Our teaching workshop runs courses on powered prosthetics, and its demonstration set is worn out.
We need a motor-driven right prosthetic hand for the bench, with a rig that drives one artificial elbow or knee joint.

1. Hand: adult size, at most 190 mm from wrist to fingertip, with the four fingers inside a width of 75 mm.
2. Each of the five digits curls and opens under power, separately. The thumb also swings from beside the index finger to face the fingers.
3. Each digit tip holds 50 g for a short time. A digit closes fully within half a second.
4. All wiring leaves through the wrist, which must take a screwed-on socket later.
5. Rig: 7 N m steady at the joint, over at least 100 degrees in at most 20 seconds. It holds its load with the power off and reverses with little lost motion.
6. The rig, without limb and leads, fits 250 x 130 x 180 mm (width, depth, height). The whole set weighs at most 1.2 kg, as it is carried between rooms.
7. The rig bolts to our bench plates by four M5 screws on 170 x 50 mm. Dummy limbs are held by two M5 screws.
8. Supplies: 5 V, 5 A and an I2C controller for the hand; a 12 V, 2 A adapter with a 5.5 x 2.1 mm plug for the rig.
9. A stop button within reach cuts the rig's motor. Releasing it must not restart anything.
10. Use is indoors and dry, by students. A broken digit must be replaceable with hand tools.
11. We buy ten sets a year, and they must be cheap. The maker is a small 3D-printing workshop with a bench lathe and mill. There is no money for moulds, and one technician assembles everything.

## Design

**What the brief asks of each axis**

- Fingertip: 50 g is 0.49 N. With the outer joints coupled to the knuckle, the tip moves about 72 + 1.17 × 39 + 0.81 × 19 = 133 mm per radian of knuckle. The knuckle therefore needs 0.065 N m.
- Thumb swing: 0.49 N at 32 mm from the hinge, plus about 34 g of thumb at 37 mm, needs 0.03 N m with the thumb straight, and about 0.05 N m with it bent fully back.
- Rig joint: 7 N m steady, in both directions.

**Six motors in a palm 75 mm wide**

1. *One motor per digit, and one for the thumb's swing.* A motor for every finger joint means twelve for the fingers alone. At a 14 mm pitch only five stand side by side in 75 mm. Tendons would fit, but they only pull, and a return spring would use up part of a small torque. A rigid link pushes and pulls.

2. *MG90S micro servos.* Four standard servos, 20 mm wide, fill 80 mm. The MG90S is 12.2 mm wide and stalls at 0.18 N m. Near the worst ratio of horn to knuckle (0.86), and with 0.8 left after friction, the knuckle gets 0.18 × 0.86 × 0.8 = 0.124 N m. The thumb swing gets 0.18 × 0.68 × 0.8 = 0.098 N m. Both exceed the need at stall. Steady torque is a third of that, so 50 g at a finger is a short hold only.

3. *Fingers wider apart than their servos.* The servos stand at 14 mm and the fingers at 15.7 mm, each finger set a little beside its servo. The four fingers measure 63 mm across, over their screws.

**Curling three joints with one link**

4. *A crossed four-bar.* An arched link runs from the horn (7.3 mm radius) to a pin 7.5 mm above the knuckle. A coupler from the palm side crosses the first phalanx and turns the second; a smaller one turns the tip. Over 90 degrees of knuckle the middle joint turns 105 and the end joint 73.

5. *Ball bushes at the link's ends.* Horn and finger turn in different planes, and the link's eyes tilt by up to 9 degrees. Turned brass bushes with a 2.96 mm ball allow that with 0.04 mm of play.

6. *Screws that cannot pinch.* Fork pivots are M2 screws that form their thread in both lugs and run plain in the piece between. The knuckle carries most, so it gets a ground 2 mm pin, pressed into the cradle's lug. At full curl a stalled servo has only 3.85 mm of lever on the link, which gives 0.18 / 0.00385 = 47 N. The driven cheek of the phalanx is the critical section; I estimate 33 MPa there against 45 for printed PLA, still to be tested.

**A thumb that passes under the palm**

7. *A lying servo, crank and link.* The sixth servo lies between two posts with its axis parallel to the thumb's hinge. A 13.8 mm crank and a 31.3 mm link swing the thumb base through 95 degrees. A bent strut carries the thumb round the palm's edge. One post is a separate piece, since the wrist ring would bar a driver from its ear screw.

**Getting 7 N m without backlash**

8. *A worm gear motor and a cord stage.* A 7 N m gear motor on the joint would pass on all its own play. A printed gear pair needs backlash to run. A preloaded cord adds no gap, and divides the gearbox's play by the ratio. The 1 N m motor with 0.85 efficiency gives 1 × 8.5 × 0.85 = 7.2 N m.

9. *A small drum, because of the height.* The cord runs at 7.8 mm on the drum and 66.3 mm on the sector. A 10 mm drum radius needs 85 mm on the sector; with its anchors and the base the rig would pass 180 mm. The axis stands 87 mm high, so that the anchors clear the base by 3.7 mm with the cord fully taken up.

10. *Bearings at both ends of the drum.* At the 0.43 A motor limit the torque is 1.5 N m and the cord pulls 1.5 / 0.0078 = 192 N. A 6700 bearing in an aluminium plate keeps this off the motor's bush; a 6000 in the front plate takes the other end. The sector runs on two 6806 bearings.

11. *Dowels for the front plate's torque.* That plate turns against the axle with up to 192 × 0.83 × 75.5 mm = 12 N m. Four 4 mm dowels at each end of the axle take it in milled slots.

12. *Bolted down, not heavy.* Even a 1 kg rig on a 200 mm base tips at 9.8 N × 0.1 m, about 1 N m. The four M5 inserts underneath take 10.8 / 0.17 / 2 = 32 N each at the motor limit.

**Stopping and wiring**

13. The emergency stop stands in its own box on a 0.4 m lead. It cuts the 12 V to the motor bridge and drops a self-holding relay. After release only the hold-to-run jog buttons work, until a reset. A 6 mm pin in a slot ends the travel, and also serves for homing.

14. Six servos at 0.8 A draw 4.8 A at stall. That leaves only 4% of the 5 A supply, so the stall current has to be measured; if it is higher, the controller must keep the servos from stalling all at once. The four finger leads pass the rail in notches, and all six leave through the ring. The thumb's lead hangs in a bow for the swing. The ring has five M2 pilot holes for a socket.

**Making ten sets**

- Hand, axle, sector and front plate: filament-printed PLA, with pivots drilled or reamed and bearing seats bored. No tooling is needed.
- Stand: printed PETG, as it holds the warm motor; laid on the wall's back, so that the layers run along the load.
- Drum: sintered PA12, as its groove and pockets then need no support. A brass hub is bonded in for the shaft's flat.
- Bearing plate: sawn and bored aluminium. Bushes: turned brass.
- Bought: servos, gear motor, bearings, screws, pins, inserts, cord, stop button, connectors, engraved label. The two circuit boards are two-layer FR4.

**Assembly and repair**

1. Fit base inserts and stick the label on the base, then fit the motor with its bearing plate, the drum, axle, sector and front plate.
2. Knot the cord into the drum, wind it, lash it to the anchors and tension it to about 100 N with the take-up screws. Then mount the motor board behind the wall and plug in the stop box.
3. Build each digit on its cradle as a module: servo, coupler, phalanges, then horn and link.
4. Hinge the thumb on the rail, then add the fingers, index first, laying each lead into its notch.
5. Fit the lying servo to the palm, lead all the wires out through the ring, screw the palm under rail and cradles, and pin the thumb's link to its fork. Plug the leads into the servo board.
6. To replace a finger, unplug the leads, unpin the thumb's link and take off the palm. Then unscrew the modules from the rail, little finger first, as far as the broken one.

**Check against the brief**

1. Size: met; 170 mm long with the fingers straight, 63 mm across the fingers.
2. Separate digits: met in the layout, with six servos. The tip-to-tip pinch is to be tested. Closing and thumb swing: missed on the bench. While the hand lies on a desk, the desk stops the fingers from curling and the thumb from passing under the palm. A stand screwed to the wrist ring must hold the hand clear; its height, the leads' way down to the servo board, and the load on the ring's M2 holes, have to be worked out.
3. 50 g: met for short holds only (0.065 of 0.124 N m). Closing: 90 degrees at about 240 degrees/s under this load, 0.38 s; met by calculation for a hand held clear of the desk.
4. Wrist: met for the wiring, as all six leads leave through the ring. For the socket there are five M2 holes, whose load is still to be worked out; the ring fits no standard coupling.
5. Rig: travel met, 113 degrees. Torque not shown: 7.2 N m is only 3% over the need, on an assumed efficiency of 0.85. Time not shown: 16 s holds at 10 rpm, and 100 degrees in 20 s need 7.1 rpm under load. Both must be measured before release; if either falls short, the rig needs a stronger gear motor. Holding without power relies on the worm and is to be tested, as is lost motion.
6. Rig size: met without the guard; 200 x 111 x 163 mm with the cord fully taken up, not counting the stop box on its lead. Mass: met by estimate without the hand's stand and the guard, 880 g; to be weighed with them.
7. Bench plate: met, four M5 inserts on 170 x 50 mm. Limb: two M5 inserts hold it, but its foot must be a curved saddle of 33.5 mm radius, since its two screws point at the axis. Whether the dummy limbs can have such a foot is to be asked of the buyer.
8. Supplies: 12 V met in the circuit, as the motor is limited to 0.43 of 2 A; 5 V open until the servos' stall current is known. The boards' chips, relay, buttons and I2C header are not drawn, and must be added to the boards.
9. Stop: met in the circuit; to be tested.
10. Repair: met with hand tools. Use by students: missed, as the gap between spokes and front plate is an unguarded pinch point. A fixed guard must close off the sector's sweep, all but the limb's way; 19 mm of depth and 17 mm of height are left for it. How wide a way the dummy limbs need, and where the guard is fixed, have to be worked out. Whether fingers can still reach in beside the limb, or be caught between limb and guard, is to be checked.
11. Volume: met without moulds. Cost: not costed; parts, machine hours and the technician's time have to be added up.

Trade-offs I accept: many small pivots add up to about 3.5 mm of play at a fingertip, by estimate. The rig has no encoder. Loose on a desk, it must not be loaded, or the motor could swing an upright limb out and tip the rig. A yellow label on the base's top, 50 x 30 mm, therefore tells students to bolt it down before they fit a limb.

**Open points**

- The model that follows still lacks what the hand on a desk and the pinch point call for, and the parts that must be added to the boards. Together these parts may weigh 320 g.
- The pinch point holds up release to students; the hand on a desk holds up release as a bench hand; the rig's torque and time, until measured, hold up release of the rig.

design.py (build123d, millimetres) builds the pieces and their assembly, and ends with product, the parts list, where each made piece names the folder of its shop programs. Its other words: bodies: what moves as one, the first standing still; joins: how the copies of a body hold; joints: a tree, each at 0 in the pose drawn; stops: copies that meet at the end of a range; loops: pins that close a linkage; couples: gears, screws, belts and cables; followers: pushed along until they touch; cables: drawn only; order: each copy with the way it comes from, and how far; show: about six seconds of the product at work; yearly: how many are made in a year; spec: the ratings, loads, sizes and flows of such a product; drives: what moves each axis; tools: tool points with their payload. Part 1 of 3:

FILE: design.py
import cmath
import math
from functools import cache

from build123d import *


def frame(origin, roll=0, pitch=0, yaw=0):
    return Pos(*origin) * Rot(Z=yaw) * Rot(Y=pitch) * Rot(X=roll)


X, Y, Z = Vector(1, 0, 0), Vector(0, 1, 0), Vector(0, 0, 1)
UP = (Align.CENTER, Align.CENTER, Align.MIN)

# ---- Screws and their holes
PIVOT = 2.05  # running bore on an M2 screw
CLEAR = 2.2
PILOT = 1.7  # an M2 screw forms its own thread in this; in both lugs of a fork, so that it cannot pinch the link
HEAD_D, HEAD_H, WAFER_D, WAFER_H = 3.5, 1.3, 4, 0.5
# Where a pivot has no fork, its screw is drawn tight on a flanged brass bush
BUSH_EYE, BALL_EYE, BUSH_PLAY, END_PLAY, FLANGE_D, FLANGE_T = 2.7, 3, 0.04, 0.1, 4, 0.3
SHORT_BUSH, LONG_BUSH, BALL_BUSH = 2.9, 4.2, 3
BALL_AT = (FLANGE_T + BALL_BUSH) / 2
PIN_D, PIN_L, PIN_TIGHT, PIN_EASY = 2, 10, 1.99, 2.03  # the knuckle's ground pin and its reamed holes
M3_CLEAR, LEAD_IN = 3.4, 0.5
TAP_D, TAP_PILOT, TAP_CLOSE, TAP_CLEAR = 2.9, 2.3, 3, 3.2

# ---- MG90S servo: origin on the output's axis under the ears, the long end toward +x
SERVO_L, SERVO_W, SERVO_NOSE = 22.8, 12.2, 6.1
SERVO_DOWN, SERVO_UP, COLLAR_TOP, SPLINE_TOP = 15.9, 6.8, 10.8, 13.8
EARS_L, EAR_T, EAR_PITCH, EAR_HOLE = 32.3, 2.5, 27.8, 2.1
SPLINE_D, SPLINE_ROOT, SPLINE_TEETH, SPLINE_THREAD, SPLINE_PLAY = 4.8, 4.3, 21, 5, 0.04
SERVO_MID = SERVO_L / 2 - SERVO_NOSE
EAR_HOLES = (SERVO_MID - EAR_PITCH / 2, SERVO_MID + EAR_PITCH / 2)
BAY = (-SERVO_NOSE - 0.3, SERVO_L - SERVO_NOSE + 0.3)
LEAD_Z, WIRE = -11.9, 1.2
HORN_R, HORN_HUB, HORN_T = 7.3, 7, 1.6
HORN_LOW, HORN_SEAT, HORN_TOP = 11.3, 15.7, 16.6

# ---- Finger module: origin under the servo's axis, x toward the tip, y toward the thumb, z out of the back
SERVO_PITCH, FINGER_PITCH, FINGER_SHIFT = 14, 15.7, 1.2
CRADLE_W, CRADLE_REAR, CRADLE_FRONT, CRADLE_FLOOR, SEAT = 13.8, -13, 23, (0.9, 2.9), 19
RAIL_T, RAIL_SCREW_Y, RAIL_SCREW_Z = 4, 3.8, 15.5
NEAR, MID, KEEL, FAR = (-6.1, -3.2), (-2.9, -0.4), (-0.1, 4), (4.3, 6.7)  # the layers of a finger along y
SIDE_PLAY, JAMB, LEAD_SLOT = 0.3, -2.2, (5.6, 8.6)  # the lead's slot is open on the far side, so that the servo slides in with it
FOOT_END, FOOT_SCREW = -7.9, (-10.3, -4.5)  # three cradles stand on the palm's heel
EYE_HUB_R, EYE_HUB_END = 2, 1.3  # lengthens the bores of the middle phalanx
TIP_COUPLER, TIP_COUPLER_W = (KEEL[1] + FLANGE_T + END_PLAY, KEEL[1] + SHORT_BUSH - END_PLAY), 4.4
KNUCKLE, MIDDLE_JOINT, END_JOINT = (28.5, 27.5), (61.5, 15.7), (81.5, 15.5)  # pins as (x, z)
COUPLER_ROOT, COUPLER_END, DRIVE_PIN = (27, 17), (60.5, 26), (28.8, 35)
TIP_ROOT, TIP_END = (64.1, 19.4), (81.3, 9.7)
EYE, LUG, SMALL_EYE, TIP_EYE = 2.7, 2.9, 2.3, 2.6
COUPLER_W, COUPLER_BOW = 3.8, (9.7, 1.4)
KNUCKLE_CHEEK = (FAR[1] - PIN_L, MID[1])  # the near half of the knuckle's fork
CHEEK_NEAR, MIDDLE_FAR, DRIVE_BOSS = -5.1, 5.4, (3, 7.8)
DRIVE_GUSSET = [(36.5, 32.4, 0), (35, 36.5, 0)]  # ties the link's boss to the domed back, on the inner face of the cheek
SCOOP, END_SCOOP, PROXIMAL_LIP = 17.2, 6.5, 57  # room for the next phalanx round its joint; where the back's thin edge is cut off
PROXIMAL_ROWS = [(32.8, 6.4, 33.0, 38.9), (41, 6.6, 31.3, 37.2), (50, 6.6, 29.4, 34.9), (59, 6.3, 27.2, 32.5)]  # x, half width, underside, top
MIDDLE_ROWS = [(65.6, 6.2, 23.6, 30.2), (73, 6.3, 19.4, 26.6), (81, 5.9, 15.4, 22.0)]
TIP_ROWS = [(0, 6.3, 5.6), (5.5, 6.5, 5.6), (10, 6.3, 5.3), (14, 5.7, 4.7), (17.3, 4.7, 3.8), (19.6, 3.3, 2.6), (20.8, 1.8, 1.4), (21.2, 0.7, 0.6)]  # along, half width, half height
TIP_START, TIP_DROOP = (81.5, 16.2), 27
THUMB_TIP_START, THUMB_TIP_DROOP, THUMB_TIP_STRETCH = (63.5, 25), 10, 1.7
LINK_Z, LINK_Y = SEAT + HORN_TOP - HORN_T - BALL_AT, DRIVE_BOSS[0] - BALL_AT  # the link's eye under the horn; its eye at the finger
LINK_CHORD = (DRIVE_PIN[0], -3.6, DRIVE_PIN[1] - LINK_Z)
LINK_EYE, LINK_EYE_T = 2.8, 1.8
LINK_ROWS = [(1.6, 0, 0, 4.2, 1.7), (3.8, 0.9, 0.1, 4.6, 2.4), (7.6, 1.8, 2.6, 4.6, 5), (10, 1.5, 3.3, 4.8, 5), (23, -2.8, 3.4, 3.2, 3.6), (27, -3.6, 2.7, 1.7, 3.8)]  # x, y, z, width, height
FLEX_RANGE = (-30, 60)  # of the knuckle; the couplers turn the middle joint from -25 to 80 and the end joint from -22 to 51 degrees
DIGITS = ("little", "ring", "middle", "index", "thumb")
FLEX = (0, 0, 1.5, 10, 8)  # how far each digit is curled
SERVO_Y = [(k - 1.5) * SERVO_PITCH for k in range(4)]
SIDE = [(k - 1.5) * (FINGER_PITCH - SERVO_PITCH) + FINGER_SHIFT for k in (0, 1, 2, 3, 1)]  # finger beside its servo

# ---- Palm, in the hand's frame
HAND = frame((-157.1, -20.4, 11.3), 22.8, 3.2, 0.3)
WRIST = frame((CRADLE_REAR, 0, 0), pitch=-9)
COVER_LUG, COVER_LUG_LANE, COVER_DIMPLE = [(-14.3, 1, 0), (-6.3, 1, 0), (-10.3, 9.5, 3.8)], (-24.4, -20.4), (3, 0.8)
FLOOR_T, FLOOR_PLAN = 2, [(-1, -27), (-1, 22), (-28, 21), (-38, 15), (-48.5, 11), (-48.5, -19)]
RING_X, RING_T, RING_CENTRE, RING_A, RING_B, RING_RIM = -47.5, 4, (-1, 13.1), 24, 20.2, 3.8
RING_BOSSES, RING_BOSS_R = [(-10.5, 26.9), (-1, 28.2), (8.5, 26.9)], 5
RING_SILL, RING_FEET, RING_FOOT = 3.2, [(-14, 7), (12, 7)], [(7, 0), (17, 0), (22, 11.5), (10.5, 10.5)]
RAIL_FOOT, RAIL_FEET = 2.3, [(CRADLE_REAR - RAIL_T / 2, k * SERVO_PITCH) for k in (-1, 0, 1)]
PALM_SCREWS = [*RAIL_FEET, *[(FOOT_SCREW[0], y + FOOT_SCREW[1]) for y in SERVO_Y[1:]]]  # two rows
BELLY_T, BELLY_LANE = 3.5, (-9, 9)  # stiffens the floor from below
HEEL_LANE, HEEL_FRONT, HEEL_LOW, HEEL_LAND = (-17.5, 19.5), -6, -3.5, -13.8  # a grasped object is pushed against it
POST_SINK, POST_SCREW = 0.6, (-23.4, -13.7)  # the near post is a piece of its own, as the ring would bar a driver from its ear screw
RAIL_PROFILE = [(-27, RAIL_FOOT, 0), (27, RAIL_FOOT, 0), (28.6, 7.4, 0), (32, 10, 0), (32, 13.5, 0), (25.5, 17, 3), (-25.5, 18.5, 1.5)]
LEAD_NOTCH, LEAD_NOTCH_R = 7, 2  # open below, until the palm shuts it
WEB_FOOT, WEB_TIP = [(12, 3), (26.6, 3), (30, 10.5), (30, 13.2), (15, 13.2)], 13  # from the thumb's barrel, over the last notch, to the rail's screwed foot

# ---- Thumb swing, in its own frame: x along the hinge, y away from the palm
THUMB = frame((-44.2, 36.3, 20.4), -6, 18, -8)
BARREL_R, BARREL = 3.8, (5.6, 32.3)
REAR_LUG = (BARREL[0] - LONG_BUSH + END_PLAY, BARREL[0] - FLANGE_T - END_PLAY)
FRONT_LUG = (BARREL[1] + FLANGE_T + END_PLAY, BARREL[1] + LONG_BUSH - END_PLAY)
SWING_AXIS, SWING_SEAT = (-26.8, -6.8), 14.2  # the lying servo's output as (y, z); the face under its ears
SWING_SERVO = Plane((SWING_SEAT, *SWING_AXIS), x_dir=-Y, z_dir=-X).location
POST_L, POST_T, POST_TOP = 10.5, 5.8, -1.9
CRANK_PIN, ARM_PIN = (-22.1, -19.8), (7.2, -8.9)
CRANK_LANE, CRANK_HUB, CRANK_HUB_D, SWING_LINK_W, SWING_LINK_BOW = (-4.9, -1), 3, 8, 4.4, (11, 1.5)
SWING_LINK_LANE = (CRANK_LANE[1] + FLANGE_T + END_PLAY, CRANK_LANE[1] + LONG_BUSH - END_PLAY)
FORK_REAR, FORK_FRONT = (-3.6, SWING_LINK_LANE[0] - SIDE_PLAY), (SWING_LINK_LANE[1] + SIDE_PLAY, 6.4)
THUMB_MODULE = frame((40.5, 13.5, -33), -72, -27, -3)  # swung in, the thumb's pad faces that of the index finger
BASE_PLATE, BASE_PLATE_EDGE = (-2.6, 2.4), [(FRONT_LUG[1], 7.5, 0), (31, 10, 1.5), (22.6, 12.6, 1.5), (REAR_LUG[0], 8.4, 0)]
FORK_ROOT = [(4.2, -1, 0), (9.6, -1, 0)]
STRUT, STRUT_LANE = [(6, -2.5, 0), (16, -10.8, 0), (22, -29, 0), (31.5, -32, 0), (27, -14, 3), (11.5, 2.3, 0), (6, 2.3, 0)], (17, 30)  # bent round the palm's edge
MODULE_PAD, MODULE_PAD_T = (10, 20), 6.5
SWING_RANGE = (-75, 20)  # 0: beside the index finger; -75: under it, facing the fingers

# ---- Rig: x along the wall, the wall's face at y = 0
BASE_L, BASE_W, BASE_T, BASE_R = 200, 77, 9.5, 12
WALL_L, WALL_T, WALL_H, WALL_R, FOOT_R, SIDE_R = 142, 10, 122, 4, 14, 9
WALL_BLEND, EDGE_BLEND = 2, 1
NOTICE_AT, NOTICE_L, NOTICE_W, NOTICE_T = (5, -47), 50, 30, 0.5  # on the base's top, beside the sector's sweep
BASE_INSERTS, BASE_INSERT_L = [(WALL_L / 2 + x, y) for x in (-85, 85) for y in (-3, -53)], 6  # blind, from below: four M5 on 170 x 50 pass the joint's torque to a bench plate
DRUM_X, AXIS_Z, CENTRES = 37.5, 87, 75.5
JOINT_X = DRUM_X + CENTRES
BOX_L, BOX_W, BOX_H, BOX_END = 46, 32, 23, 14.5  # JGY-370 gear motor: four M3 on 33 x 18, flatted 6 mm shaft
CAN_D, CAN_L, CAN_OUT, TAG_X = 24.4, 30.5, 11.3, 7
SHAFT_D, SHAFT_OUT, SHAFT_FLAT, SHAFT_FLAT_L, BUSH_D, BUSH_H = 6, 14, 5.5, 11, 10, 0.8
BOX_HOLES, BOX_THREAD = [(x, y) for x in (-9, 9) for y in (-8, 25)], 6
BLOCK_W, BLOCK_D, BLOCK_FACE, BLOCK_SLOT, BLOCK_MOUTH, BLOCK_BLEND = 47, 29, 2, 8.4, 18, 3
BOX_PLAY, BOX_LEDGE, M3_CLOSE = 0.25, 2, 3.1  # the bearing plate stands on a ledge in the block, and the motor's screws fill their holes
CARRIER_T, CARRIER_NOTCH, CARRIER_PILOT, CARRIER_RELIEF = 4, (11, 17, 3), BUSH_D + 0.02, (13, 0.2)  # the bearing plate; its notch as width, floor and corner
SECTOR_BACK, SECTOR_T, SECTOR_R, HUB_R, RIM_IN = 39.5, 30, 66.6, 33.5, 60
SECTOR_HALF, SECTOR_POSE = 38, 37
POCKET, POCKET_FLOOR, SPOKE, RIM_END = (30, 57), -6, 7.5, 29.3
GUIDES, GUIDE_HALF, GUIDE_PLAY = (32.5, 52), 7, 0.2  # the faces of the anchor's two rails; their flanks slope at 45 degrees
SPOKE_HOLE_X, SPOKE_HOLE, SPOKE_SINK = 42, 7, (11, 1.5)
ANCHOR_T, ANCHOR_HOLES, ANCHOR_TOP, ANCHOR_BLEND = 20, [(50.3, 34.6), (31, 33.6)], 36.6, 2.5
LEG_END, LEG_ROOT, LEG_TIP, LEG_CHEEK = 16, 5, 3, 2.2
# Each anchor rides on the head of an M3 screw in the outer rail, on the strand's side; a key through the anchor backs the screw out and so tightens the cord
TAKE_UP, TAKE_UP_L, TAKE_UP_TRAVEL, TAKEN_UP, KEY_HOLE = (55.5, -5.5), 10, 5, 0.5, 3.2
CAP_D, CAP_H, M3_PITCH = 5.5, 3, 0.5
STOP_D, STOP_L, STOP_R, STOP_ANGLE, STOP_DEPTH, STOP_PLAY, STOP_RIB = 6, 30, 27, -40, 8, 0.3, 6  # a pin in a rib of the axle ends the travel, in a slot in the sector's back
# A limb's bar bolts along the hub's round side, as a tangent that points upward: it swings from 12 to 125 degrees above the bench
LIMB_INSERTS, LIMB_Z, LIMB_THREAD, LIMB_INSERT_L, LIMB_INSERT_HOLE = (-45, 5), 19, 5, 10, 5.9
CORD_D, CORD_PITCH, CORD_TURNS, CORD_FRONT, RATIO = 1.6, 3, 5, 65, 8.5
DRUM_CORD_R = 7.8
SECTOR_CORD_R = RATIO * DRUM_CORD_R
GROOVE_R, DRUM_D, DRUM_SHOULDER, DRUM_GROOVES = 1.1, 16.2, 13.5, (38, 68)  # half-round grooves, open to their full width
DRUM_HUB_AF, DRUM_HUB_L, SHANK_D, SHANK_L, SHANK_BORE, SHAFT_PLAY = 12, 7.5, 10, 10, 6.5, 0.06
HEX_GLUE, SHANK_GLUE = 0.3, 0.1  # room for the epoxy round the hub's hexagon and its shank, on the diameter
SET_SCREW_D, SET_SCREW_PITCH, SET_SCREW_L = 2.5, 0.45, 3  # it ends inside the hub, clear of the drum
DRUM_HUB_RELIEF, DRUM_GAP = (6.2, 2.2), 1  # over the shaft's round part; between drum and bearing plate
KNOT_TURN, BIGHT_D, KNOT_D, KNOT_L = 3.5, 3.2, 5.5, 6  # the cord is knotted into the drum at the turn that never winds off
PLATE_BACK, PLATE_T, PLATE_R, PLATE_NOSE_R, PLATE_BLEND = 70.5, 9.5, 21, 19.5, 1.5
WINDOW_X, WINDOW_H, WINDOW_BOW = -56, 24.8, 50
HUB_CIRCLE, HUB_HOLE, LIP_HOLE = 15, 9.5, 15
BIG_BORE, BIG_OD, BIG_B, BIG_SHOULDER = 30, 42, 7, 33.6  # bearing 6806
SMALL_BORE, SMALL_OD, SMALL_B, SMALL_INNER = 10, 26, 8, 15.1  # bearing 6000
REAR_BORE, REAR_OD, REAR_B, REAR_INNER = 10, 15, 3, 11.2  # bearing 6700 in the bearing plate: it takes the cord's pull off the motor's bush
REAR_GLUE = 0.03  # its thin ring is bonded with retaining compound, since a press fit would pinch the balls
SEAT_GRIP, SEAT_PLAY, JOINT_FLOAT = 0.06, 0.02, 0.25  # the sector floats between the axle's shoulder and the front plate, so that the hub screws never load the balls
REAR_SEAT, REAR_JOURNAL = REAR_OD + REAR_GLUE, REAR_BORE - SEAT_PLAY
BIG_SEAT, SMALL_SEAT, JOURNAL, STUB, STUB_L = BIG_OD - SEAT_GRIP, SMALL_OD - SEAT_GRIP, BIG_BORE - SEAT_PLAY, SMALL_BORE - SEAT_PLAY, 5
AXLE_D, AXLE_BORE, AXLE_PILOT, AXLE_CIRCLE, SPIGOT_D, SPIGOT_H = 40, 7, 1.5, 28, 16, 3
DOWEL_D, DOWEL_L, DOWEL_OUT, DOWEL_CIRCLE = 4, 16, 6, 22.6  # at both ends of the axle, they bear the cord's pull on the plate
DOWEL_TIGHT, DOWEL_ROOM = 3.98, 1.7  # reamed to a press fit in the axle; room for the drill's point and the reamer's lead
# In plate and wall each dowel stands 0.02 tight between the flanks of a milled radial slot: they take the torque without play, and the length takes up the scatter of the dowels' circle
DOWEL_SLOT_W, DOWEL_SLOT_L, DOWEL_SLOT_DEPTH, DOWEL_SLOT_LEAD = DOWEL_TIGHT, 4.8, DOWEL_OUT + 0.5, 0.3
INSERT_D, INSERT_L, INSERT_HOLE = 4, 6, 3.9
JOINT_RANGE = (-95, 18)

# ---- Boards
PCB_T, PIN_PITCH, PIN_HOLE = 1.6, 2.54, 1
SERVO_BOARD_L, SERVO_BOARD_W, SERVO_BOARD_R = 62, 25.4, 2
SERVO_BOARD_HOLES, SERVO_BOARD_HOLE = [(x, y) for x in (-28, 28) for y in (-9.5, 9.5)], 2.5
HEADERS = [(x, 8.3) for x in (-19.05, -7.62, 7.62, 19.05)]
SERVO_TERMINAL, SERVO_CAPACITOR = (-3, -8.7), (17, -7.2)
TERMINAL_PITCH, TERMINAL_HOLE, CAPACITOR_PITCH, CAPACITOR_HOLE = 5, 1.3, 3.5, 0.8
SERVO_BOARD = frame((-326.3, 95.5, SERVO_BOARD_W / 2), 90, 0, 22.7)
PLUG_L, SERVO_CHANNELS = 14, range(8, 14)
MOTOR_BOARD_L, MOTOR_BOARD_W, MOTOR_BOARD_R, MOTOR_BOARD_LIFT = 60, 40, 2, 5
MOTOR_BOARD_HOLES = [(x, y) for x in (-26, 26) for y in (-16, 16)]
MOTOR_TERMINAL, JACK, JACK_PINS, JACK_HOLE = (0, 15.5), (12, -7), [(0, 0), (0, -6), (4.7, -3)], 1.6
STOP_SOCKET, XH_PITCH = (17, 5), 2.5
MOTOR_BOARD_AT = (62, 78)  # high enough for the adapter's plug to hang from the jack
MOTOR_BOARD = Plane((MOTOR_BOARD_AT[0], WALL_T + MOTOR_BOARD_LIFT, MOTOR_BOARD_AT[1]), x_dir=-X, z_dir=Y).location

# ---- Stop box: it stands in front, by the operator's hand and clear of the limb's swing, on a lead of 0.4 m
STOP_BOX, STOP_BOX_W, STOP_BOX_H, STOP_BOX_R, STOP_BOX_WALL, STOP_BOX_TOP = frame((210, -110, 0), yaw=90), 40, 44, 8, 1.6, 2
BUTTON_D, BUTTON_HOLE, BUTTON_THREAD, BUTTON_COLLAR, BUTTON_COLLAR_H, BUTTON_NUT_H = 16, 16.2, 9.5, 20, 5, 4  # emergency stop for a 16 mm panel hole
MUSHROOM_D, MUSHROOM_H, MUSHROOM_RISE, MUSHROOM_TRAVEL, MUSHROOM_STEM = 30, 14, 27, 4, 13.1
CONTACT_W, CONTACT_L, CONTACT_DEEP, COUPLING_H, TAB, TAB_PITCH = 8.8, 17.8, 28, 6, (2.8, 0.5, 6), 13.3
GRIP_Z, GRIP_HOLE, GRIP_FLATS, GRIP_HEAD, GRIP_HEAD_T, GRIP_TAIL, STOP_CORE = 8, 8, 7.3, 11, 4.8, 7.2, 1.9  # strain relief bushing, on a flat twin lead

# ---- Ways of the leads (four fingers, thumb, lying servo), of the motor's wires and of the cord
LEADS_IN_HAND = [[(-16.5, -20.2, 6.4), (-20.5, -16.6, 4.4), (-24, -11, 2), (-30, -8.3, 0.5), (-40, -8.3, -0.6), (-52, -9, 0.5), (-62, -8, 5.5)],
                 [(-16.5, -6.5, 6.2), (-20, -5.5, 3.9), (-23, -4.8, 1.5), (-29, -4.6, 0.4), (-40, -4.6, -1), (-52, -5, -1), (-62, -4.5, 3.5)],
                 [(-16.5, 6.1, 6.2), (-19.8, 3.6, 4), (-22.8, 0, 1.5), (-29, -0.7, 0.3), (-40, -0.7, -1.2), (-52, -1.2, -2.5), (-62, -2.5, -3.2)],
                 [(-14, 21, 7.1), (-19, 21.8, 5.8), (-27, 25.5, 2.5), (-38, 25, -0.6), (-45.5, 17.5, -1.9), (-49.5, 8.5, -2.4), (-55, 3.4, -2.9), (-63, 2.4, -3.6)],
                 [(-44, 38, -8), (-46.5, 29, -3.5), (-50, 18, -1.9), (-54, 10, -2.1), (-59, 6, -0.9), (-65, 5.5, -0.4)],
                 [(-25, 19, 6.3), (-30, 21.6, 3), (-37.5, 21.6, 0.9), (-43, 16, -0.6), (-47, 7.5, -0.9), (-54, 2.4, -1.4), (-63, 1.4, -1.7)]]
FLAT_RUN = (-66, -36)
THUMB_LEAD = [(24, 21, -39), (16.5, 22, -41), (11, 25, -34), (10, 23, -22)]  # from here it hangs in a bow, for the thumb's swing
LEADS_ON_DESK = [[(-234, -30, 11), (-250, -28, 8), (-273, -12, 18), (-298, 12, 28), (-314, 38, 31), (-311, 62, 26)],
                 [(-236, -25, 13), (-259, -20, 9), (-273, 0, 15), (-281, 25, 26), (-294, 48, 32), (-305, 66, 28)],
                 [(-238, -23, 7), (-258, -25, 3), (-282, -14, 10), (-290, 5, 14), (-289, 35, 22), (-300, 62, 23)],
                 [(-232, -12, 6), (-239, 4, 2.5), (-243, 30, 3), (-257, 56, 8), (-274, 66, 17), (-290, 64, 25), (-302, 69, 25)],
                 [(-229, -8, 10), (-232, 8, 8), (-229, 26, 19), (-227, 48, 32), (-237, 66, 38), (-255, 76, 39), (-277, 71, 34), (-296, 70, 29)],
                 [(-232, -13, 10), (-237, 2, 6), (-235, 20, 13), (-232, 44, 29), (-241, 62, 36), (-258, 72, 36), (-277, 74, 30), (-293, 73, 25)]]
MOTOR_WIRES = [[(33, -10, 151.8), (41, -4, 151.6), (51, 7, 146), (57, 17, 123)], [(47.5, -7, 151.3), (53, 3, 143), (65, 16, 124)]]
STOP_LEAD = [(46, 52, 68), (50, 57, 40), (62, 60, 10), (90, 62, 1.2), (140, 62, 1), (190, 54, 1), (222, 25, 1), (227, -20, 1), (214, -52, 3)]
LASHING_X, LASHING = 38.5, [(37.3, -10.6), (37.9, -3), (37.8, 10), (31, 14), (22, 13), (27.6, 5), (28.2, -5), (28.6, -10.6)]
THROUGH_ANCHOR = [(46.2, 35.4, -10.9), (49.4, 34.8, -10.7), (50.3, 34.6, -7), (50.3, 34.6, 7), (51.8, 33.8, 10.6)]  # z toward the strand's side
CORD_TAIL, TAIL_KNOT = [(44, 37.6, 8), (46.5, 40, 5.5), (50.3, 41.2, 3), (55, 39.6, 1), (58, 38.3, 0), (61.6, 37.4, 0), (62, 34.6, 0), (60.6, 32.6, 0)], (3.2, [(57.5, 38.4, -2), (57.5, 38.4, 2)])


# ---- Sketch and feature helpers

def outline(spots):
    """The face inside a string drawn anticlockwise round circles (u, v, r); r = 0 is a corner, r < 0 a hollow."""
    spots = [(complex(u, v), r) for u, v, r in spots]
    normals = []
    for (a, ra), (b, rb) in zip(spots, spots[1:] + spots[:1]):
        k = (ra - rb) / abs(b - a)
        normals.append((b - a) / abs(b - a) * complex(k, -math.sqrt(1 - k * k)))
    edges, point = [], lambda c: (c.real, c.imag)
    for k, (c, r) in enumerate(spots):
        (after, ra), come, go = spots[(k + 1) % len(spots)], normals[k - 1], normals[k]
        if r:
            sweep = cmath.phase(go / come) % math.copysign(math.tau, r)
            edges.append(Edge.make_three_point_arc(*(point(c + r * n) for n in (come, come * cmath.rect(1, sweep / 2), go))))
        edges.append(Edge.make_line(point(c + r * go), point(after + ra * go)))
    return Face(Wire(edges))


def layer(spots, lane, mode=Mode.ADD):
    """An outline in (x, z), between two values of y."""
    extrude(Plane.XZ.offset(-lane[0]) * outline(spots), lane[1] - lane[0], dir=Y, mode=mode)


def cross_layer(spots, lane, at=Location(), mode=Mode.ADD):
    """An outline in (y, z), between two values of x."""
    extrude(at * (Plane.YZ.offset(lane[0]) * outline(spots)), lane[1] - lane[0], dir=Plane(at).x_dir, mode=mode)


def facing(point, way):
    return Plane(Vector(point), z_dir=Vector(way)).location


def rod(start, along, d, length, mode=Mode.ADD):
    with Locations(facing(start, along)):
        Cylinder(d / 2, length, align=UP, mode=mode)


def drill(holes):
    for hole in holes:
        rod(*hole, mode=Mode.SUBTRACT)


def lead_in(mouth, along, d):
    with Locations(facing(mouth, along)):
        Cone(d / 2 + LEAD_IN, d / 2, LEAD_IN, align=UP, mode=Mode.SUBTRACT)


def cross_hole(pin, d, start, end):
    """A hole along y on a pin (x, z)."""
    return (pin[0], start, pin[1]), Y * math.copysign(1, end - start), d, abs(end - start)


def long_hole(pin, d, start, end):
    """A hole along x on a pin (y, z)."""
    return (start, *pin), X * math.copysign(1, end - start), d, abs(end - start)


def scoop(pin, r):
    drill([cross_hole(pin, 2 * r, -FINGER_PITCH / 2, FINGER_PITCH / 2)])


def point(at, p):
    return (at * Pos(*p)).position


def way(at, v):
    return point(at, v) - at.position


def moved(at, holes):
    return [(point(at, start), way(at, along), d, depth) for start, along, d, depth in holes]


def shell(rows):
    """The domed back of a phalanx."""
    faces = []
    for x, half, low, top in rows:
        side = low + 1
        dome = Edge.make_ellipse(half, top - side, Plane((x, 0, side), x_dir=Y, z_dir=X), 0, 180)
        faces.append(Face(Wire([dome, *Wire.make_polygon([(x, -half, side), (x, -half, low), (x, half, low), (x, half, side)], close=False).edges()])))
    loft(faces)


def pulp(start, droop, stretch=1):
    """The rounded end of a digit."""
    at = frame((start[0], 0, start[1]), pitch=droop)
    loft([at * (Plane((along * stretch, 0, 0), x_dir=Y, z_dir=X) * Face(Wire(Edge.make_ellipse(w, h)))) for along, w, h in TIP_ROWS])


def round_pin(pin, r, angle):
    return pin[0] + r * math.cos(math.radians(angle)), pin[1] + r * math.sin(math.radians(angle))


def star(outer, root, teeth):
    return [(*round_pin((0, 0), (root if k % 2 else outer) / 2, 180 * k / teeth), 0) for k in range(2 * teeth)]


# ---- Hand: printed pieces

def cradle_holes(side, footed=False):
    return [*[((x, 0, SEAT), -Z, PILOT, 6.6) for x in EAR_HOLES],
            *[long_hole((y, RAIL_SCREW_Z), PILOT, CRADLE_REAR, CRADLE_REAR + 5) for y in (-RAIL_SCREW_Y, RAIL_SCREW_Y)],
            cross_hole(COUPLER_ROOT, PILOT, side + NEAR[0], side + KEEL[1]), cross_hole(KNUCKLE, PIN_TIGHT, side + KEEL[1], side + KEEL[0]),
            *[((*FOOT_SCREW, RAIL_FOOT), Z, PILOT, 7.5)] * footed]


def cradle(side, footed=False):
    beside = lambda lane: (lane[0] + side, lane[1] + side)
    foot = [(CRADLE_REAR, RAIL_FOOT, 0), (FOOT_END, RAIL_FOOT, 0), (FOOT_END, CRADLE_FLOOR[0], 0)] if footed else [(CRADLE_REAR, 4, 0), (-6.5, CRADLE_FLOOR[0], 0)]
    with BuildPart() as part:
        layer([(CRADLE_REAR, SEAT, 0), *foot, (CRADLE_FRONT, CRADLE_FLOOR[0], 0), (CRADLE_FRONT, SEAT, 0),
               (BAY[1] + LEAD_IN, SEAT, 0), (BAY[1], SEAT - LEAD_IN, 0), (BAY[1], CRADLE_FLOOR[1], 0),
               (BAY[0], CRADLE_FLOOR[1], 0), (BAY[0], SEAT - LEAD_IN, 0), (BAY[0] - LEAD_IN, SEAT, 0)], (-CRADLE_W / 2, CRADLE_W / 2))
        cross_layer([(JAMB, LEAD_SLOT[0], 0), (CRADLE_W, LEAD_SLOT[0], 0), (CRADLE_W, LEAD_SLOT[1], 0), (JAMB, LEAD_SLOT[1], 0)], (CRADLE_REAR, 0), mode=Mode.SUBTRACT)
        for edge, s in zip(BAY, (-1, 1)):  # lead-ins on the side where the servo enters
            mouth = [(edge, CRADLE_W / 2 - LEAD_IN, 0), (edge + s * LEAD_IN, CRADLE_W / 2, 0), (edge, CRADLE_W / 2, 0)]
            extrude(Pos(Z=SEAT) * outline(mouth[::s]), SEAT - CRADLE_FLOOR[1], dir=-Z, mode=Mode.SUBTRACT)
        layer([(21.8, 9.5, 0), (*COUPLER_ROOT, LUG), (21.8, SEAT, 0)], beside(NEAR))
        layer([(21.8, 8, 0), (*COUPLER_ROOT, LUG), (*KNUCKLE, LUG), (21.8, 21, 0)], beside(KEEL))
        drill(cradle_holes(side, footed))
    return part.part


def make_little_cradle():
    return cradle(SIDE[0])


def make_ring_cradle():
    return cradle(SIDE[1], footed=True)


def make_middle_cradle():
    return cradle(SIDE[2], footed=True)


def make_index_cradle():
    return cradle(SIDE[3], footed=True)


def make_thumb_cradle():
    return cradle(SIDE[4])


HUB_ROOM, HUB_LANE = EYE_HUB_R + SIDE_PLAY, (KEEL[0], EYE_HUB_END + SIDE_PLAY)
PROXIMAL_HOLES = [cross_hole(KNUCKLE, PIN_EASY, FAR[1], KNUCKLE_CHEEK[0]), cross_hole(DRIVE_PIN, PILOT, *DRIVE_BOSS[::-1]), cross_hole(TIP_ROOT, PILOT, KEEL[1], KEEL[0]),
                  cross_hole(MIDDLE_JOINT, PILOT, NEAR[0], KEEL[1])]


def make_proximal_phalanx():
    belly = [(45, 22, 0), (55.8, 15.4, 2), (*MIDDLE_JOINT, LUG)]
    throat = [(52.2, 22.3, -1.5), (49.5, 31, 0)]
    with BuildPart() as part:
        shell(PROXIMAL_ROWS)
        scoop(MIDDLE_JOINT, SCOOP)
        split(bisect_by=Plane.YZ.offset(PROXIMAL_LIP), keep=Keep.BOTTOM)
        layer([(*KNUCKLE, LUG + 0.2), (39, 31.9, 0), (35, 35.5, 0), (*DRIVE_PIN, EYE)], FAR)
        layer([(*KNUCKLE, LUG + 0.2), (39, 31.9, 0), (35, 35.5, 0)], KNUCKLE_CHEEK)
        rod(*cross_hole(DRIVE_PIN, 2 * SMALL_EYE, *DRIVE_BOSS))
        layer([(*DRIVE_PIN, SMALL_EYE), *DRIVE_GUSSET], (DRIVE_BOSS[0], FAR[0]))
        layer([(36.5, 33, 0), *belly, (*TIP_ROOT, SMALL_EYE + 0.1), *throat], KEEL)
        layer([(*MIDDLE_JOINT, HUB_ROOM), (58.6, 9, 0), (70, 9, 0), (70, 16.5, 0)], HUB_LANE, Mode.SUBTRACT)
        layer([(45, 31, 0), *belly, *throat], (CHEEK_NEAR, NEAR[1]))
        layer([(51, 17.2, 0), belly[1], (58.4, 13.3, 0), (58.4, 17.2, 0)], (NEAR[1], KEEL[0]))  # bridge under the coupler
        rod(*cross_hole(MIDDLE_JOINT, 2 * EYE, NEAR[0], CHEEK_NEAR))
        drill(PROXIMAL_HOLES)
    return part.part


FORK_HOLES = [cross_hole(MIDDLE_JOINT, PIVOT, MID[0], EYE_HUB_END), cross_hole(COUPLER_END, PILOT, NEAR[0], MIDDLE_FAR)]
MIDDLE_HOLES = [*FORK_HOLES, cross_hole(END_JOINT, PIVOT, MID[0], EYE_HUB_END)]


def coupler_fork():
    for lane in (NEAR, (KEEL[0], MIDDLE_FAR)):
        layer([(*COUPLER_END, EYE), (69, 22, 0), (68, 25.4, 0)], lane)


def make_middle_phalanx():
    with BuildPart() as part:
        shell(MIDDLE_ROWS)
        scoop(END_JOINT, END_SCOOP)
        coupler_fork()
        layer([(*MIDDLE_JOINT, EYE), (*END_JOINT, EYE), (77, 21, 0), (66.5, 24.5, 0), (64.3, 20.4, -1)], MID)
        for joint in (MIDDLE_JOINT, END_JOINT):
            rod(*cross_hole(joint, 2 * EYE_HUB_R, MID[1], EYE_HUB_END))
        drill(MIDDLE_HOLES)
    return part.part


TIP_HOLES = [cross_hole(END_JOINT, PILOT, NEAR[0], KEEL[1]), cross_hole(TIP_END, PILOT, KEEL[1], KEEL[0])]


def make_finger_tip():
    with BuildPart() as part:
        pulp(TIP_START, TIP_DROOP)
        layer([(74, 3, 0), (86, 3, 0), (84.6, 9, 0), (84.8, 15.5, 0), (86.3, 23, 0), (74, 23, 0)], (-8, 8), Mode.SUBTRACT)
        layer([(*END_JOINT, EYE), (88, 10.6, 0), (87.5, 14.8, 0)], NEAR)
        layer([(*END_JOINT, EYE), (*TIP_END, EYE), (88, 9, 0), (87.5, 16, 0)], KEEL)
        layer([(*END_JOINT, HUB_ROOM), (84.4, 19.5, 0), (74, 19.5, 0), (74, 13.2, 0)], HUB_LANE, Mode.SUBTRACT)
        drill(TIP_HOLES)
    return part.part


def make_thumb_tip():
    with BuildPart() as part:
        pulp(THUMB_TIP_START, THUMB_TIP_DROOP, THUMB_TIP_STRETCH)
        layer([(55, 10, 0), (65.6, 10, 0), (65.6, 33, 0), (55, 33, 0)], (-8, 8), Mode.SUBTRACT)
        scoop(MIDDLE_JOINT, math.dist(MIDDLE_JOINT, TIP_ROOT) + LUG)
        coupler_fork()
        layer([(*MIDDLE_JOINT, EYE), (78, 20, 0), (67, 24, 0), (64.3, 20.4, -1)], MID)
        rod(*cross_hole(MIDDLE_JOINT, 2 * EYE_HUB_R, MID[1], EYE_HUB_END))
        drill(FORK_HOLES)
    return part.part


COUPLER_L, TIP_COUPLER_L = math.dist(COUPLER_ROOT, COUPLER_END), math.dist(TIP_ROOT, TIP_END)
SWING_LINK_L = math.dist(CRANK_PIN, ARM_PIN)


def bar_holes(length, thick, bores=(PIVOT, PIVOT)):
    return [((x, 0, thick), -Z, d, thick) for x, d in zip((0, length), bores)]


def bar(length, eye, width, thick, spots=None):
    extrude(outline(spots or [(0, 0, width / 2), (length, 0, width / 2)]), thick, dir=Z)
    with Locations((0, 0), (length, 0)):
        Cylinder(eye, thick, align=UP)


COUPLER_HOLES = bar_holes(COUPLER_L, MID[1] - MID[0])
TIP_COUPLER_HOLES = bar_holes(TIP_COUPLER_L, TIP_COUPLER[1] - TIP_COUPLER[0], (BUSH_EYE, BUSH_EYE))
SWING_LINK_HOLES = bar_holes(SWING_LINK_L, SWING_LINK_LANE[1] - SWING_LINK_LANE[0], (BUSH_EYE, PIVOT))


def make_coupler():
    with BuildPart() as part:
        bow, rise = COUPLER_L - COUPLER_BOW[0], COUPLER_BOW[1]  # bowed round the middle joint's eye
        r = COUPLER_W / 2
        bar(COUPLER_L, EYE, COUPLER_W, MID[1] - MID[0], [(0, 0, r), (bow - 9, 0, r), (bow, rise - r - 4, -4), (COUPLER_L, 0, r), (bow, rise, r)])
        drill(COUPLER_HOLES)
    return part.part


def make_tip_coupler():
    with BuildPart() as part:
        bar(TIP_COUPLER_L, TIP_EYE, TIP_COUPLER_W, TIP_COUPLER[1] - TIP_COUPLER[0])
        drill(TIP_COUPLER_HOLES)
    return part.part


def make_swing_link():
    with BuildPart() as part:
        (bow, sag), r = SWING_LINK_BOW, SWING_LINK_W / 2  # bowed round the crank's hub
        bar(SWING_LINK_L, LUG, SWING_LINK_W, SWING_LINK_LANE[1] - SWING_LINK_LANE[0], [(0, 0, r), (bow, -sag, r), (SWING_LINK_L, 0, r), (bow, r - sag + 4, -4)])
        drill(SWING_LINK_HOLES)
    return part.part


LINK_EYES = [(Vector(0, 0, 0), Z), (Vector(LINK_CHORD), Y)]
LINK_HOLES = [(centre + axis * (LINK_EYE_T / 2), -axis, BALL_EYE, LINK_EYE_T) for centre, axis in LINK_EYES]


def make_arched_link():
    with BuildPart() as part:
        for x, y, z, w, h in LINK_ROWS:
            with BuildSketch(Plane((x, y, z), x_dir=Y, z_dir=X)):
                RectangleRounded(w, h, 0.7)
        loft(ruled=True)
        for centre, axis in LINK_EYES:
            rod(centre - axis * (LINK_EYE_T / 2), axis, 2 * LINK_EYE, LINK_EYE_T)
        drill(LINK_HOLES)
    return part.part


CRANK_SEAT = SWING_SEAT - SPLINE_TOP
CRANK_HOLES = [long_hole(SWING_AXIS, CLEAR, CRANK_LANE[0], CRANK_SEAT), long_hole(CRANK_PIN, PILOT, *CRANK_LANE)]
SPLINE_SOCKET = star(SPLINE_D + SPLINE_PLAY, SPLINE_ROOT + SPLINE_PLAY, SPLINE_TEETH)


def make_swing_crank():
    with BuildPart() as part:
        rod(*long_hole(SWING_AXIS, CRANK_HUB_D, CRANK_LANE[0], CRANK_HUB))
        cross_layer([(*SWING_AXIS, CRANK_HUB_D / 2 - 0.3), (*CRANK_PIN, LUG)], CRANK_LANE)
        extrude(SWING_SERVO * Pos(Z=SPLINE_TOP) * outline(SPLINE_SOCKET), CRANK_HUB - CRANK_SEAT, dir=X, mode=Mode.SUBTRACT)  # the servo's 21-tooth spline
        lead_in((CRANK_HUB, *SWING_AXIS), -X, SPLINE_ROOT)
        drill(CRANK_HOLES)
    return part.part


PAD_SCREWS = [(y, RAIL_SCREW_Z) for y in (-RAIL_SCREW_Y, RAIL_SCREW_Y)]
THUMB_BASE_HOLES = [long_hole((0, 0), BUSH_EYE, *REAR_LUG), long_hole((0, 0), BUSH_EYE, *FRONT_LUG[::-1]), long_hole(ARM_PIN, PILOT, FORK_REAR[0], FORK_FRONT[1]),
                    *moved(THUMB_MODULE, [long_hole(p, CLEAR, CRADLE_REAR - RAIL_T, CRADLE_REAR) for p in PAD_SCREWS])]


def make_thumb_base():
    inner, (low, top), (pad_low, pad_top), half = BARREL_R + 0.4, BASE_PLATE, MODULE_PAD, CRADLE_W / 2
    with BuildPart() as part:
        cross_layer(STRUT, STRUT_LANE)
        cross_layer([(-half - 4, pad_low, 0), (half - 3, pad_low + 3, 3), (half - 3, pad_top - 3, 3), (-half - 4, pad_top, 0)], (CRADLE_REAR - MODULE_PAD_T, CRADLE_REAR), THUMB_MODULE)
        cross_layer([(-half, 0, 0), (half, 0, 0), (half, 2 * SEAT, 0), (-half, 2 * SEAT, 0)], (CRADLE_REAR, CRADLE_FRONT), THUMB_MODULE, Mode.SUBTRACT)  # the cradle lies in this corner
        extrude(Pos(Z=low) * outline([(REAR_LUG[0], inner, 0), (FRONT_LUG[1], inner, 0), *BASE_PLATE_EDGE]), top - low, dir=Z)
        cross_layer([(0, 0, BARREL_R), (BASE_PLATE_EDGE[-1][1], low, 0), (BASE_PLATE_EDGE[-1][1], top, 0)], REAR_LUG)
        cross_layer([(0, 0, 3.4), (BASE_PLATE_EDGE[0][1], low, 0), (BASE_PLATE_EDGE[0][1], top, 0)], FRONT_LUG)
        cross_layer([*FORK_ROOT[::-1], (FORK_ROOT[0][0], -4.6, 0), (FORK_ROOT[1][0], -5.4, 0)], (FORK_REAR[0], FORK_FRONT[1]))
        for lane in (FORK_REAR, FORK_FRONT):
            cross_layer([(*ARM_PIN, LUG), *FORK_ROOT[::-1]], lane)
        drill([*moved(THUMB_MODULE, [long_hole(p, HEAD_D + 0.4, CRADLE_REAR - RAIL_T, CRADLE_REAR - 4 * RAIL_T) for p in PAD_SCREWS]), *THUMB_BASE_HOLES])
    return part.part


RAIL_SCREWS = [(y + s * RAIL_SCREW_Y, RAIL_SCREW_Z) for y in SERVO_Y for s in (-1, 1)]
RAIL_HOLES = [*[long_hole(p, CLEAR, CRADLE_REAR, CRADLE_REAR - RAIL_T) for p in RAIL_SCREWS], *[((*p, RAIL_FOOT), Z, PILOT, 7.5) for p in RAIL_FEET],
              *moved(THUMB, [long_hole((0, 0), PILOT, BARREL[0], BARREL[0] + 7.5), long_hole((0, 0), PILOT, BARREL[1], BARREL[1] - 7.5)])]


def make_rail():
    with BuildPart() as part:
        cross_layer(RAIL_PROFILE, (CRADLE_REAR - RAIL_T, CRADLE_REAR))
        root = [Vector(CRADLE_REAR - RAIL_T, *p) for p in WEB_FOOT]
        middle = sum(root, Vector()) / len(root)
        loft([Face(Wire.make_polygon(root)), Face(Wire.make_polygon([point(THUMB, (WEB_TIP, -1.5, -0.5)) + (p - middle) * 0.2 for p in root]))])
        with BuildSketch(Plane.YZ.offset(CRADLE_REAR)):
            with Locations(*[(y, 0) for y in SERVO_Y]):
                RectangleRounded(LEAD_NOTCH, 2 * LEAD_SLOT[1], LEAD_NOTCH_R)
        extrude(amount=-5 * RAIL_T, mode=Mode.SUBTRACT)
        rod(point(THUMB, (BARREL[0], 0, 0)), way(THUMB, X), 2 * BARREL_R, BARREL[1] - BARREL[0])
        rod(point(THUMB, (BARREL[1], 0, 0)), way(THUMB, X), 2 * BARREL_R + 0.6, 6, Mode.SUBTRACT)
        split(bisect_by=Plane.YZ.offset(CRADLE_REAR), keep=Keep.BOTTOM)
        drill([*[long_hole(p, HEAD_D + 0.7, CRADLE_REAR - RAIL_T, CRADLE_REAR - 5 * RAIL_T) for p in RAIL_SCREWS[-2:]], *RAIL_HOLES])  # the last two screws and their driver pass along the web
    return part.part


IN_PALM = WRIST.inverse()
FAR_EAR, NEAR_EAR = moved(IN_PALM * THUMB * SWING_SERVO, [((x, 0, 0), -Z, PILOT, 7) for x in EAR_HOLES])
POST_FOOT = (*POST_SCREW, FLOOR_T - POST_SINK)
POST_HOLES = [NEAR_EAR, (POST_FOOT, Z, PILOT, 7.5)]
PALM_HOLES = [*moved(IN_PALM, [((*p, RAIL_FOOT), -Z, CLEAR, RAIL_FOOT) for p in PALM_SCREWS]), (POST_FOOT, -Z, CLEAR, POST_FOOT[2]),
              *[long_hole(p, PILOT, RING_X - RING_T, RING_X) for p in RING_BOSSES + RING_FEET]]


def post(near, play=0):
    """One of the lying servo's two posts, from its foot in the floor upward."""
    y, s = SWING_AXIS[0] - BAY[near], -1 if near else 1
    with BuildPart() as part:
        spots = [(y - s * play, -36, 0), (y + s * (POST_T + play), -36, 0), (y + s * (POST_T - 1.2 + play), POST_TOP - 1.2, 1.2), (y - s * play, POST_TOP, 0)]
        cross_layer(spots[::s], (SWING_SEAT - play, SWING_SEAT + POST_L + play), IN_PALM * THUMB)
        split(bisect_by=Plane.XY.offset(POST_FOOT[2]), keep=Keep.TOP)
    return part.part


def make_servo_post():
    with BuildPart() as part:
        add(post(near=True))
        drill(POST_HOLES)
    return part.part

def make_palm():
    rear, low, front = CRADLE_REAR - RAIL_T, CRADLE_FLOOR[0] - SIDE_PLAY, FOOT_END - SIDE_PLAY
    heel = lambda spots, start: extrude(IN_PALM * (Plane.XZ.offset(-start) * outline(spots)), HEEL_LANE[1] - start, dir=Y)
    with BuildPart() as part:
        add(post(near=False))
        with BuildSketch(Plane.YZ.offset(RING_X - RING_T)):
            with Locations(RING_CENTRE):
                Ellipse(RING_A, RING_B)
                Ellipse(RING_A - RING_RIM, RING_B - RING_RIM, mode=Mode.SUBTRACT)
            with Locations(*RING_BOSSES):
                Circle(RING_BOSS_R)
            with Locations((RING_CENTRE[0], 0)):
                Rectangle(2 * RING_FOOT[1][0], 2 * RING_SILL)
                for s in (1, -1):
                    Polygon([(s * y, z) for y, z in RING_FOOT][::s], align=None)
        extrude(amount=RING_T)
        split(bisect_by=Plane.XY, keep=Keep.TOP)
        with BuildSketch():
            Polygon(FLOOR_PLAN, align=None)
        extrude(amount=FLOOR_T)
        cross_layer([(BELLY_LANE[0] - BELLY_T, 0, 0), (BELLY_LANE[0], -BELLY_T, 0), (BELLY_LANE[1], -BELLY_T, 0), (BELLY_LANE[1] + BELLY_T, 0, 0)], (RING_X - RING_T, FLOOR_PLAN[0][0]))
        heel([(rear - 6, -1, 0), (rear - 2, HEEL_LOW, 0), (HEEL_FRONT - 1, HEEL_LOW + 1, 1), (HEEL_FRONT, low, 0), (rear, low, 0)], HEEL_LANE[0])
        heel([(rear + 1, 0, 0), (front, 0, 0), (front, RAIL_FOOT, 0), (rear + 1, RAIL_FOOT, 0)], HEEL_LAND)
        split(bisect_by=Plane.XY.offset(-BELLY_T), keep=Keep.TOP)
        add(post(near=True, play=0.15), mode=Mode.SUBTRACT)
        layer(COVER_LUG, COVER_LUG_LANE)
        drill([cross_hole(COVER_LUG[-1], COVER_DIMPLE[0], COVER_LUG_LANE[0], COVER_LUG_LANE[0] + COVER_DIMPLE[1])])
        with Locations(IN_PALM * Pos(CRADLE_REAR - RAIL_T / 2, (FLOOR_PLAN[0][1] + FLOOR_PLAN[1][1]) / 2)):  # land for the rail
            Box(RAIL_T, FLOOR_PLAN[1][1] - FLOOR_PLAN[0][1] - 0.6, RAIL_FOOT, align=UP)
        drill([*moved(IN_PALM, [((*p, 0), -Z, HEAD_D + 0.3, 2 * BELLY_T) for p in PALM_SCREWS]), ((*POST_SCREW, 0), -Z, HEAD_D + 0.3, BELLY_T), FAR_EAR, *PALM_HOLES])
    return part.part


# ---- Rig: printed and machined pieces. Except for the stand, the cord anchor, the drum's hub and the stop box, z points out of the wall and y upward.

def on_wall(x, out, angle=0):
    return Plane((x, -out, AXIS_Z), x_dir=X, z_dir=-Y).location * Rot(Z=angle)


AXLE_SCREWS = [round_pin((0, 0), AXLE_CIRCLE / 2, 45 + 90 * k) for k in range(4)]
HUB_SCREWS = [round_pin((0, 0), HUB_CIRCLE / 2, 90 * k) for k in range(4)]
DOWEL_ANGLES, ROOT_DOWEL_ANGLES = range(45, 360, 90), range(0, 360, 90)
DOWELS = [round_pin((0, 0), DOWEL_CIRCLE / 2, a) for a in DOWEL_ANGLES]
ROOT_DOWELS = [round_pin((0, 0), AXLE_CIRCLE / 2, a) for a in ROOT_DOWEL_ANGLES]
STOP = round_pin((0, 0), STOP_R, STOP_ANGLE)
WALL_SCREWS = [(JOINT_X + x, AXIS_Z + z) for x, z in AXLE_SCREWS]
BOX_TOP = BOX_L - BOX_END
BLOCK = on_wall(DRUM_X, 0)
CARRIER_FRONT = BLOCK_D - BLOCK_FACE
BOX_FRONT, CARRIER_FOOT = CARRIER_FRONT - CARRIER_T, BOX_LEDGE - BOX_END
STAND_HOLES = [*[cross_hole(p, TAP_CLOSE, WALL_T, 0) for p in WALL_SCREWS],
               *[cross_hole((MOTOR_BOARD_AT[0] + x, MOTOR_BOARD_AT[1] + z), TAP_PILOT, WALL_T, 2) for x, z in MOTOR_BOARD_HOLES],
               *moved(BLOCK, [((*p, BLOCK_D), -Z, M3_CLOSE, BLOCK_FACE) for p in BOX_HOLES]), *[((*p, 0), Z, LIMB_INSERT_HOLE, BASE_INSERT_L + 1.5) for p in BASE_INSERTS]]


def dowel_slots(at, circle, angles):
    """Radial slots with a lead-in, sunk along z of a frame on the axle's axis."""
    for angle in angles:
        mouth = at * Rot(Z=angle) * Pos(X=circle / 2)
        with BuildSketch(Plane(mouth)) as slot:
            SlotOverall(DOWEL_SLOT_L, DOWEL_SLOT_W)
        extrude(slot.sketch, DOWEL_SLOT_DEPTH, mode=Mode.SUBTRACT)
        with BuildSketch(Plane(mouth)) as lead:
            SlotOverall(DOWEL_SLOT_L + 2 * DOWEL_SLOT_LEAD, DOWEL_SLOT_W + 2 * DOWEL_SLOT_LEAD)
        extrude(lead.sketch, DOWEL_SLOT_LEAD, taper=45, mode=Mode.SUBTRACT)


def make_stand():
    left, right, front = (WALL_L - BASE_L) / 2, (WALL_L + BASE_L) / 2, WALL_T - BASE_W
    with BuildPart() as part:
        layer([(-SIDE_R - 1, 1, 0), (WALL_L + SIDE_R + 1, 1, 0), (WALL_L + SIDE_R + 1, BASE_T, 0), (WALL_L + SIDE_R, BASE_T + SIDE_R, -SIDE_R),
               (WALL_L - WALL_R, WALL_H - WALL_R, WALL_R), (WALL_R, WALL_H - WALL_R, WALL_R), (-SIDE_R, BASE_T + SIDE_R, -SIDE_R), (-SIDE_R - 1, BASE_T, 0)], (-FOOT_R - 1, WALL_T))
        cross_layer([(-2 * FOOT_R, BASE_T, 0), (-FOOT_R, BASE_T + FOOT_R, FOOT_R), (0, WALL_H + 1, 0), (-2 * FOOT_R, WALL_H + 1, 0)], (left, right), mode=Mode.SUBTRACT)
        extrude(outline([(left, WALL_T, 0), (left + BASE_R, front + BASE_R, BASE_R), (right - BASE_R, front + BASE_R, BASE_R), (right, WALL_T, 0)]), BASE_T, dir=Z)
        fillet(edges().filter_by(Axis.X).group_by(Axis.Z)[-1].sort_by(Axis.Y)[0], WALL_BLEND)  # both blends run on round the corners
        fillet(edges().filter_by(Axis.X).group_by(Axis.Y)[0].sort_by(Axis.Z)[-1], EDGE_BLEND)
        side = [(BLOCK_W / 2 - EDGE_BLEND, EDGE_BLEND - BLOCK_D, EDGE_BLEND), (BLOCK_W / 2 + BLOCK_BLEND, -BLOCK_BLEND, -BLOCK_BLEND), (BLOCK_W / 2 + BLOCK_BLEND + 1, 0, 0), (BLOCK_W / 2, 1, 0)]
        extrude(Pos(DRUM_X, 0, AXIS_Z + BOX_TOP) * outline([*side, *[(-x, y, r) for x, y, r in side[::-1]]]), BOX_L, dir=-Z)
        with Locations(BLOCK * Pos(0, BOX_TOP - BOX_L / 2, -BOX_PLAY)):  # gearbox and bearing plate slide in from above, the shaft down the slot
            Box(BOX_W + 2 * BOX_PLAY, BOX_L, BOX_FRONT + 2 * BOX_PLAY, align=UP, mode=Mode.SUBTRACT)
            Box(BLOCK_SLOT, BOX_L, BLOCK_D + BOX_PLAY, align=UP, mode=Mode.SUBTRACT)
            with Locations((0, BOX_LEDGE / 2)):
                Box(BOX_W + 2 * BOX_PLAY, BOX_L - BOX_LEDGE, CARRIER_FRONT + BOX_PLAY, align=UP, mode=Mode.SUBTRACT)
        with Locations(BLOCK * Pos(0, (BOX_TOP + WALL_H - AXIS_Z) / 2, -BOX_PLAY)):  # the gearbox's way past the wall's top
            Box(BOX_W + 2 * BOX_PLAY, WALL_H - AXIS_Z - BOX_TOP, WALL_BLEND, align=UP, mode=Mode.SUBTRACT)
        drill(moved(BLOCK, [((0, 0, BLOCK_D), -Z, BLOCK_MOUTH, BLOCK_FACE), ((0, BOX_TOP - 0.5, CAN_OUT), Y, CAN_D + 1, 10)]))
        rod(*cross_hole((JOINT_X, AXIS_Z), SPIGOT_D, 0, -SPIGOT_H))  # centres the axle
        chamfer(edges().filter_by_position(Axis.Y, -SPIGOT_H, -SPIGOT_H).filter_by(GeomType.CIRCLE), 0.5)
        drill(STAND_HOLES)
        dowel_slots(on_wall(JOINT_X, 0) * Rot(X=180), AXLE_CIRCLE, ROOT_DOWEL_ANGLES)
    return part.part


def make_bearing_plate():  # the block is slotted from top to bottom, so this plate behind its face gives the bearing a closed seat, centred on the motor's bush
    (notch, floor, corner), (relief, deep) = CARRIER_NOTCH, CARRIER_RELIEF
    with BuildPart() as part:
        with BuildSketch():
            with Locations((0, (BOX_TOP + CARRIER_FOOT) / 2)):
                Rectangle(BOX_W, BOX_TOP - CARRIER_FOOT)
            with Locations((0, BOX_TOP)):
                RectangleRounded(notch, 2 * (BOX_TOP - floor), corner, mode=Mode.SUBTRACT)
        extrude(amount=CARRIER_T)
        drill([((0, 0, CARRIER_T), -Z, d, depth) for d, depth in ((REAR_SEAT, REAR_B), (relief, REAR_B + deep), (CARRIER_PILOT, CARRIER_T))])
        lead_in((0, 0, CARRIER_T), -Z, REAR_SEAT - 0.4)
        drill([((*p, CARRIER_T), -Z, M3_CLEAR, CARRIER_T) for p in BOX_HOLES])
    return part.part


AXLE_END, RIB_END, STOP_FOOT = SECTOR_BACK + SECTOR_T + AXLE_PILOT, SECTOR_BACK - 1.5, SECTOR_BACK + STOP_DEPTH - STOP_L
AXLE_DOWELS = [*[((*p, AXLE_END), -Z) for p in DOWELS], *[((*p, 0), Z) for p in ROOT_DOWELS]]
AXLE_HOLES = [*[((*p, 0), Z, TAP_PILOT, 11) for p in AXLE_SCREWS], *[((*p, AXLE_END), -Z, INSERT_HOLE, INSERT_L + 3) for p in HUB_SCREWS],
              *[(start, along, DOWEL_TIGHT, DOWEL_L - DOWEL_OUT + DOWEL_ROOM) for start, along in AXLE_DOWELS],
              ((*STOP, RIB_END), -Z, STOP_D, RIB_END - STOP_FOOT)]


def turned(profile):
    revolve(Plane.XZ * outline([(*p, 0) for p in profile]), Axis.Z)


def make_axle():
    bore, journal, socket = AXLE_BORE / 2, JOURNAL / 2, SPIGOT_D / 2 + 0.15
    with BuildPart() as part:
        turned([(bore, SPIGOT_H + socket - bore), (socket, SPIGOT_H), (socket, 0.5), (socket + 0.5, 0), (AXLE_D / 2, 0), (AXLE_D / 2, SECTOR_BACK - 5), (BIG_SHOULDER / 2, RIB_END),
                (BIG_SHOULDER / 2, SECTOR_BACK), (journal, SECTOR_BACK), (journal, AXLE_END - LEAD_IN), (journal - LEAD_IN, AXLE_END), (bore, AXLE_END)])
        extrude(outline([(*round_pin((0, 0), AXLE_D / 2 - 2, STOP_ANGLE + s * 30), 0) for s in (1, -1)] + [(*STOP, STOP_RIB)]), RIB_END, dir=Z)
        drill(AXLE_HOLES)
    return part.part


def groove(radius, lead, start, sweep, z):
    """The room of a cord that winds toward the wall from an angle and height on; a positive sweep is anticlockwise."""
    path = Edge.make_helix(lead, lead * abs(sweep) / 360, radius, center=(0, 0, z), normal=-Z, lefthand=sweep > 0)
    path = path.rotate(Axis.Z, start - math.degrees(math.atan2((path @ 0).Y, (path @ 0).X)))
    return Solid.sweep(Face(Wire.make_circle(GROOVE_R, Plane(path @ 0, z_dir=path % 0))), path, is_frenet=True)
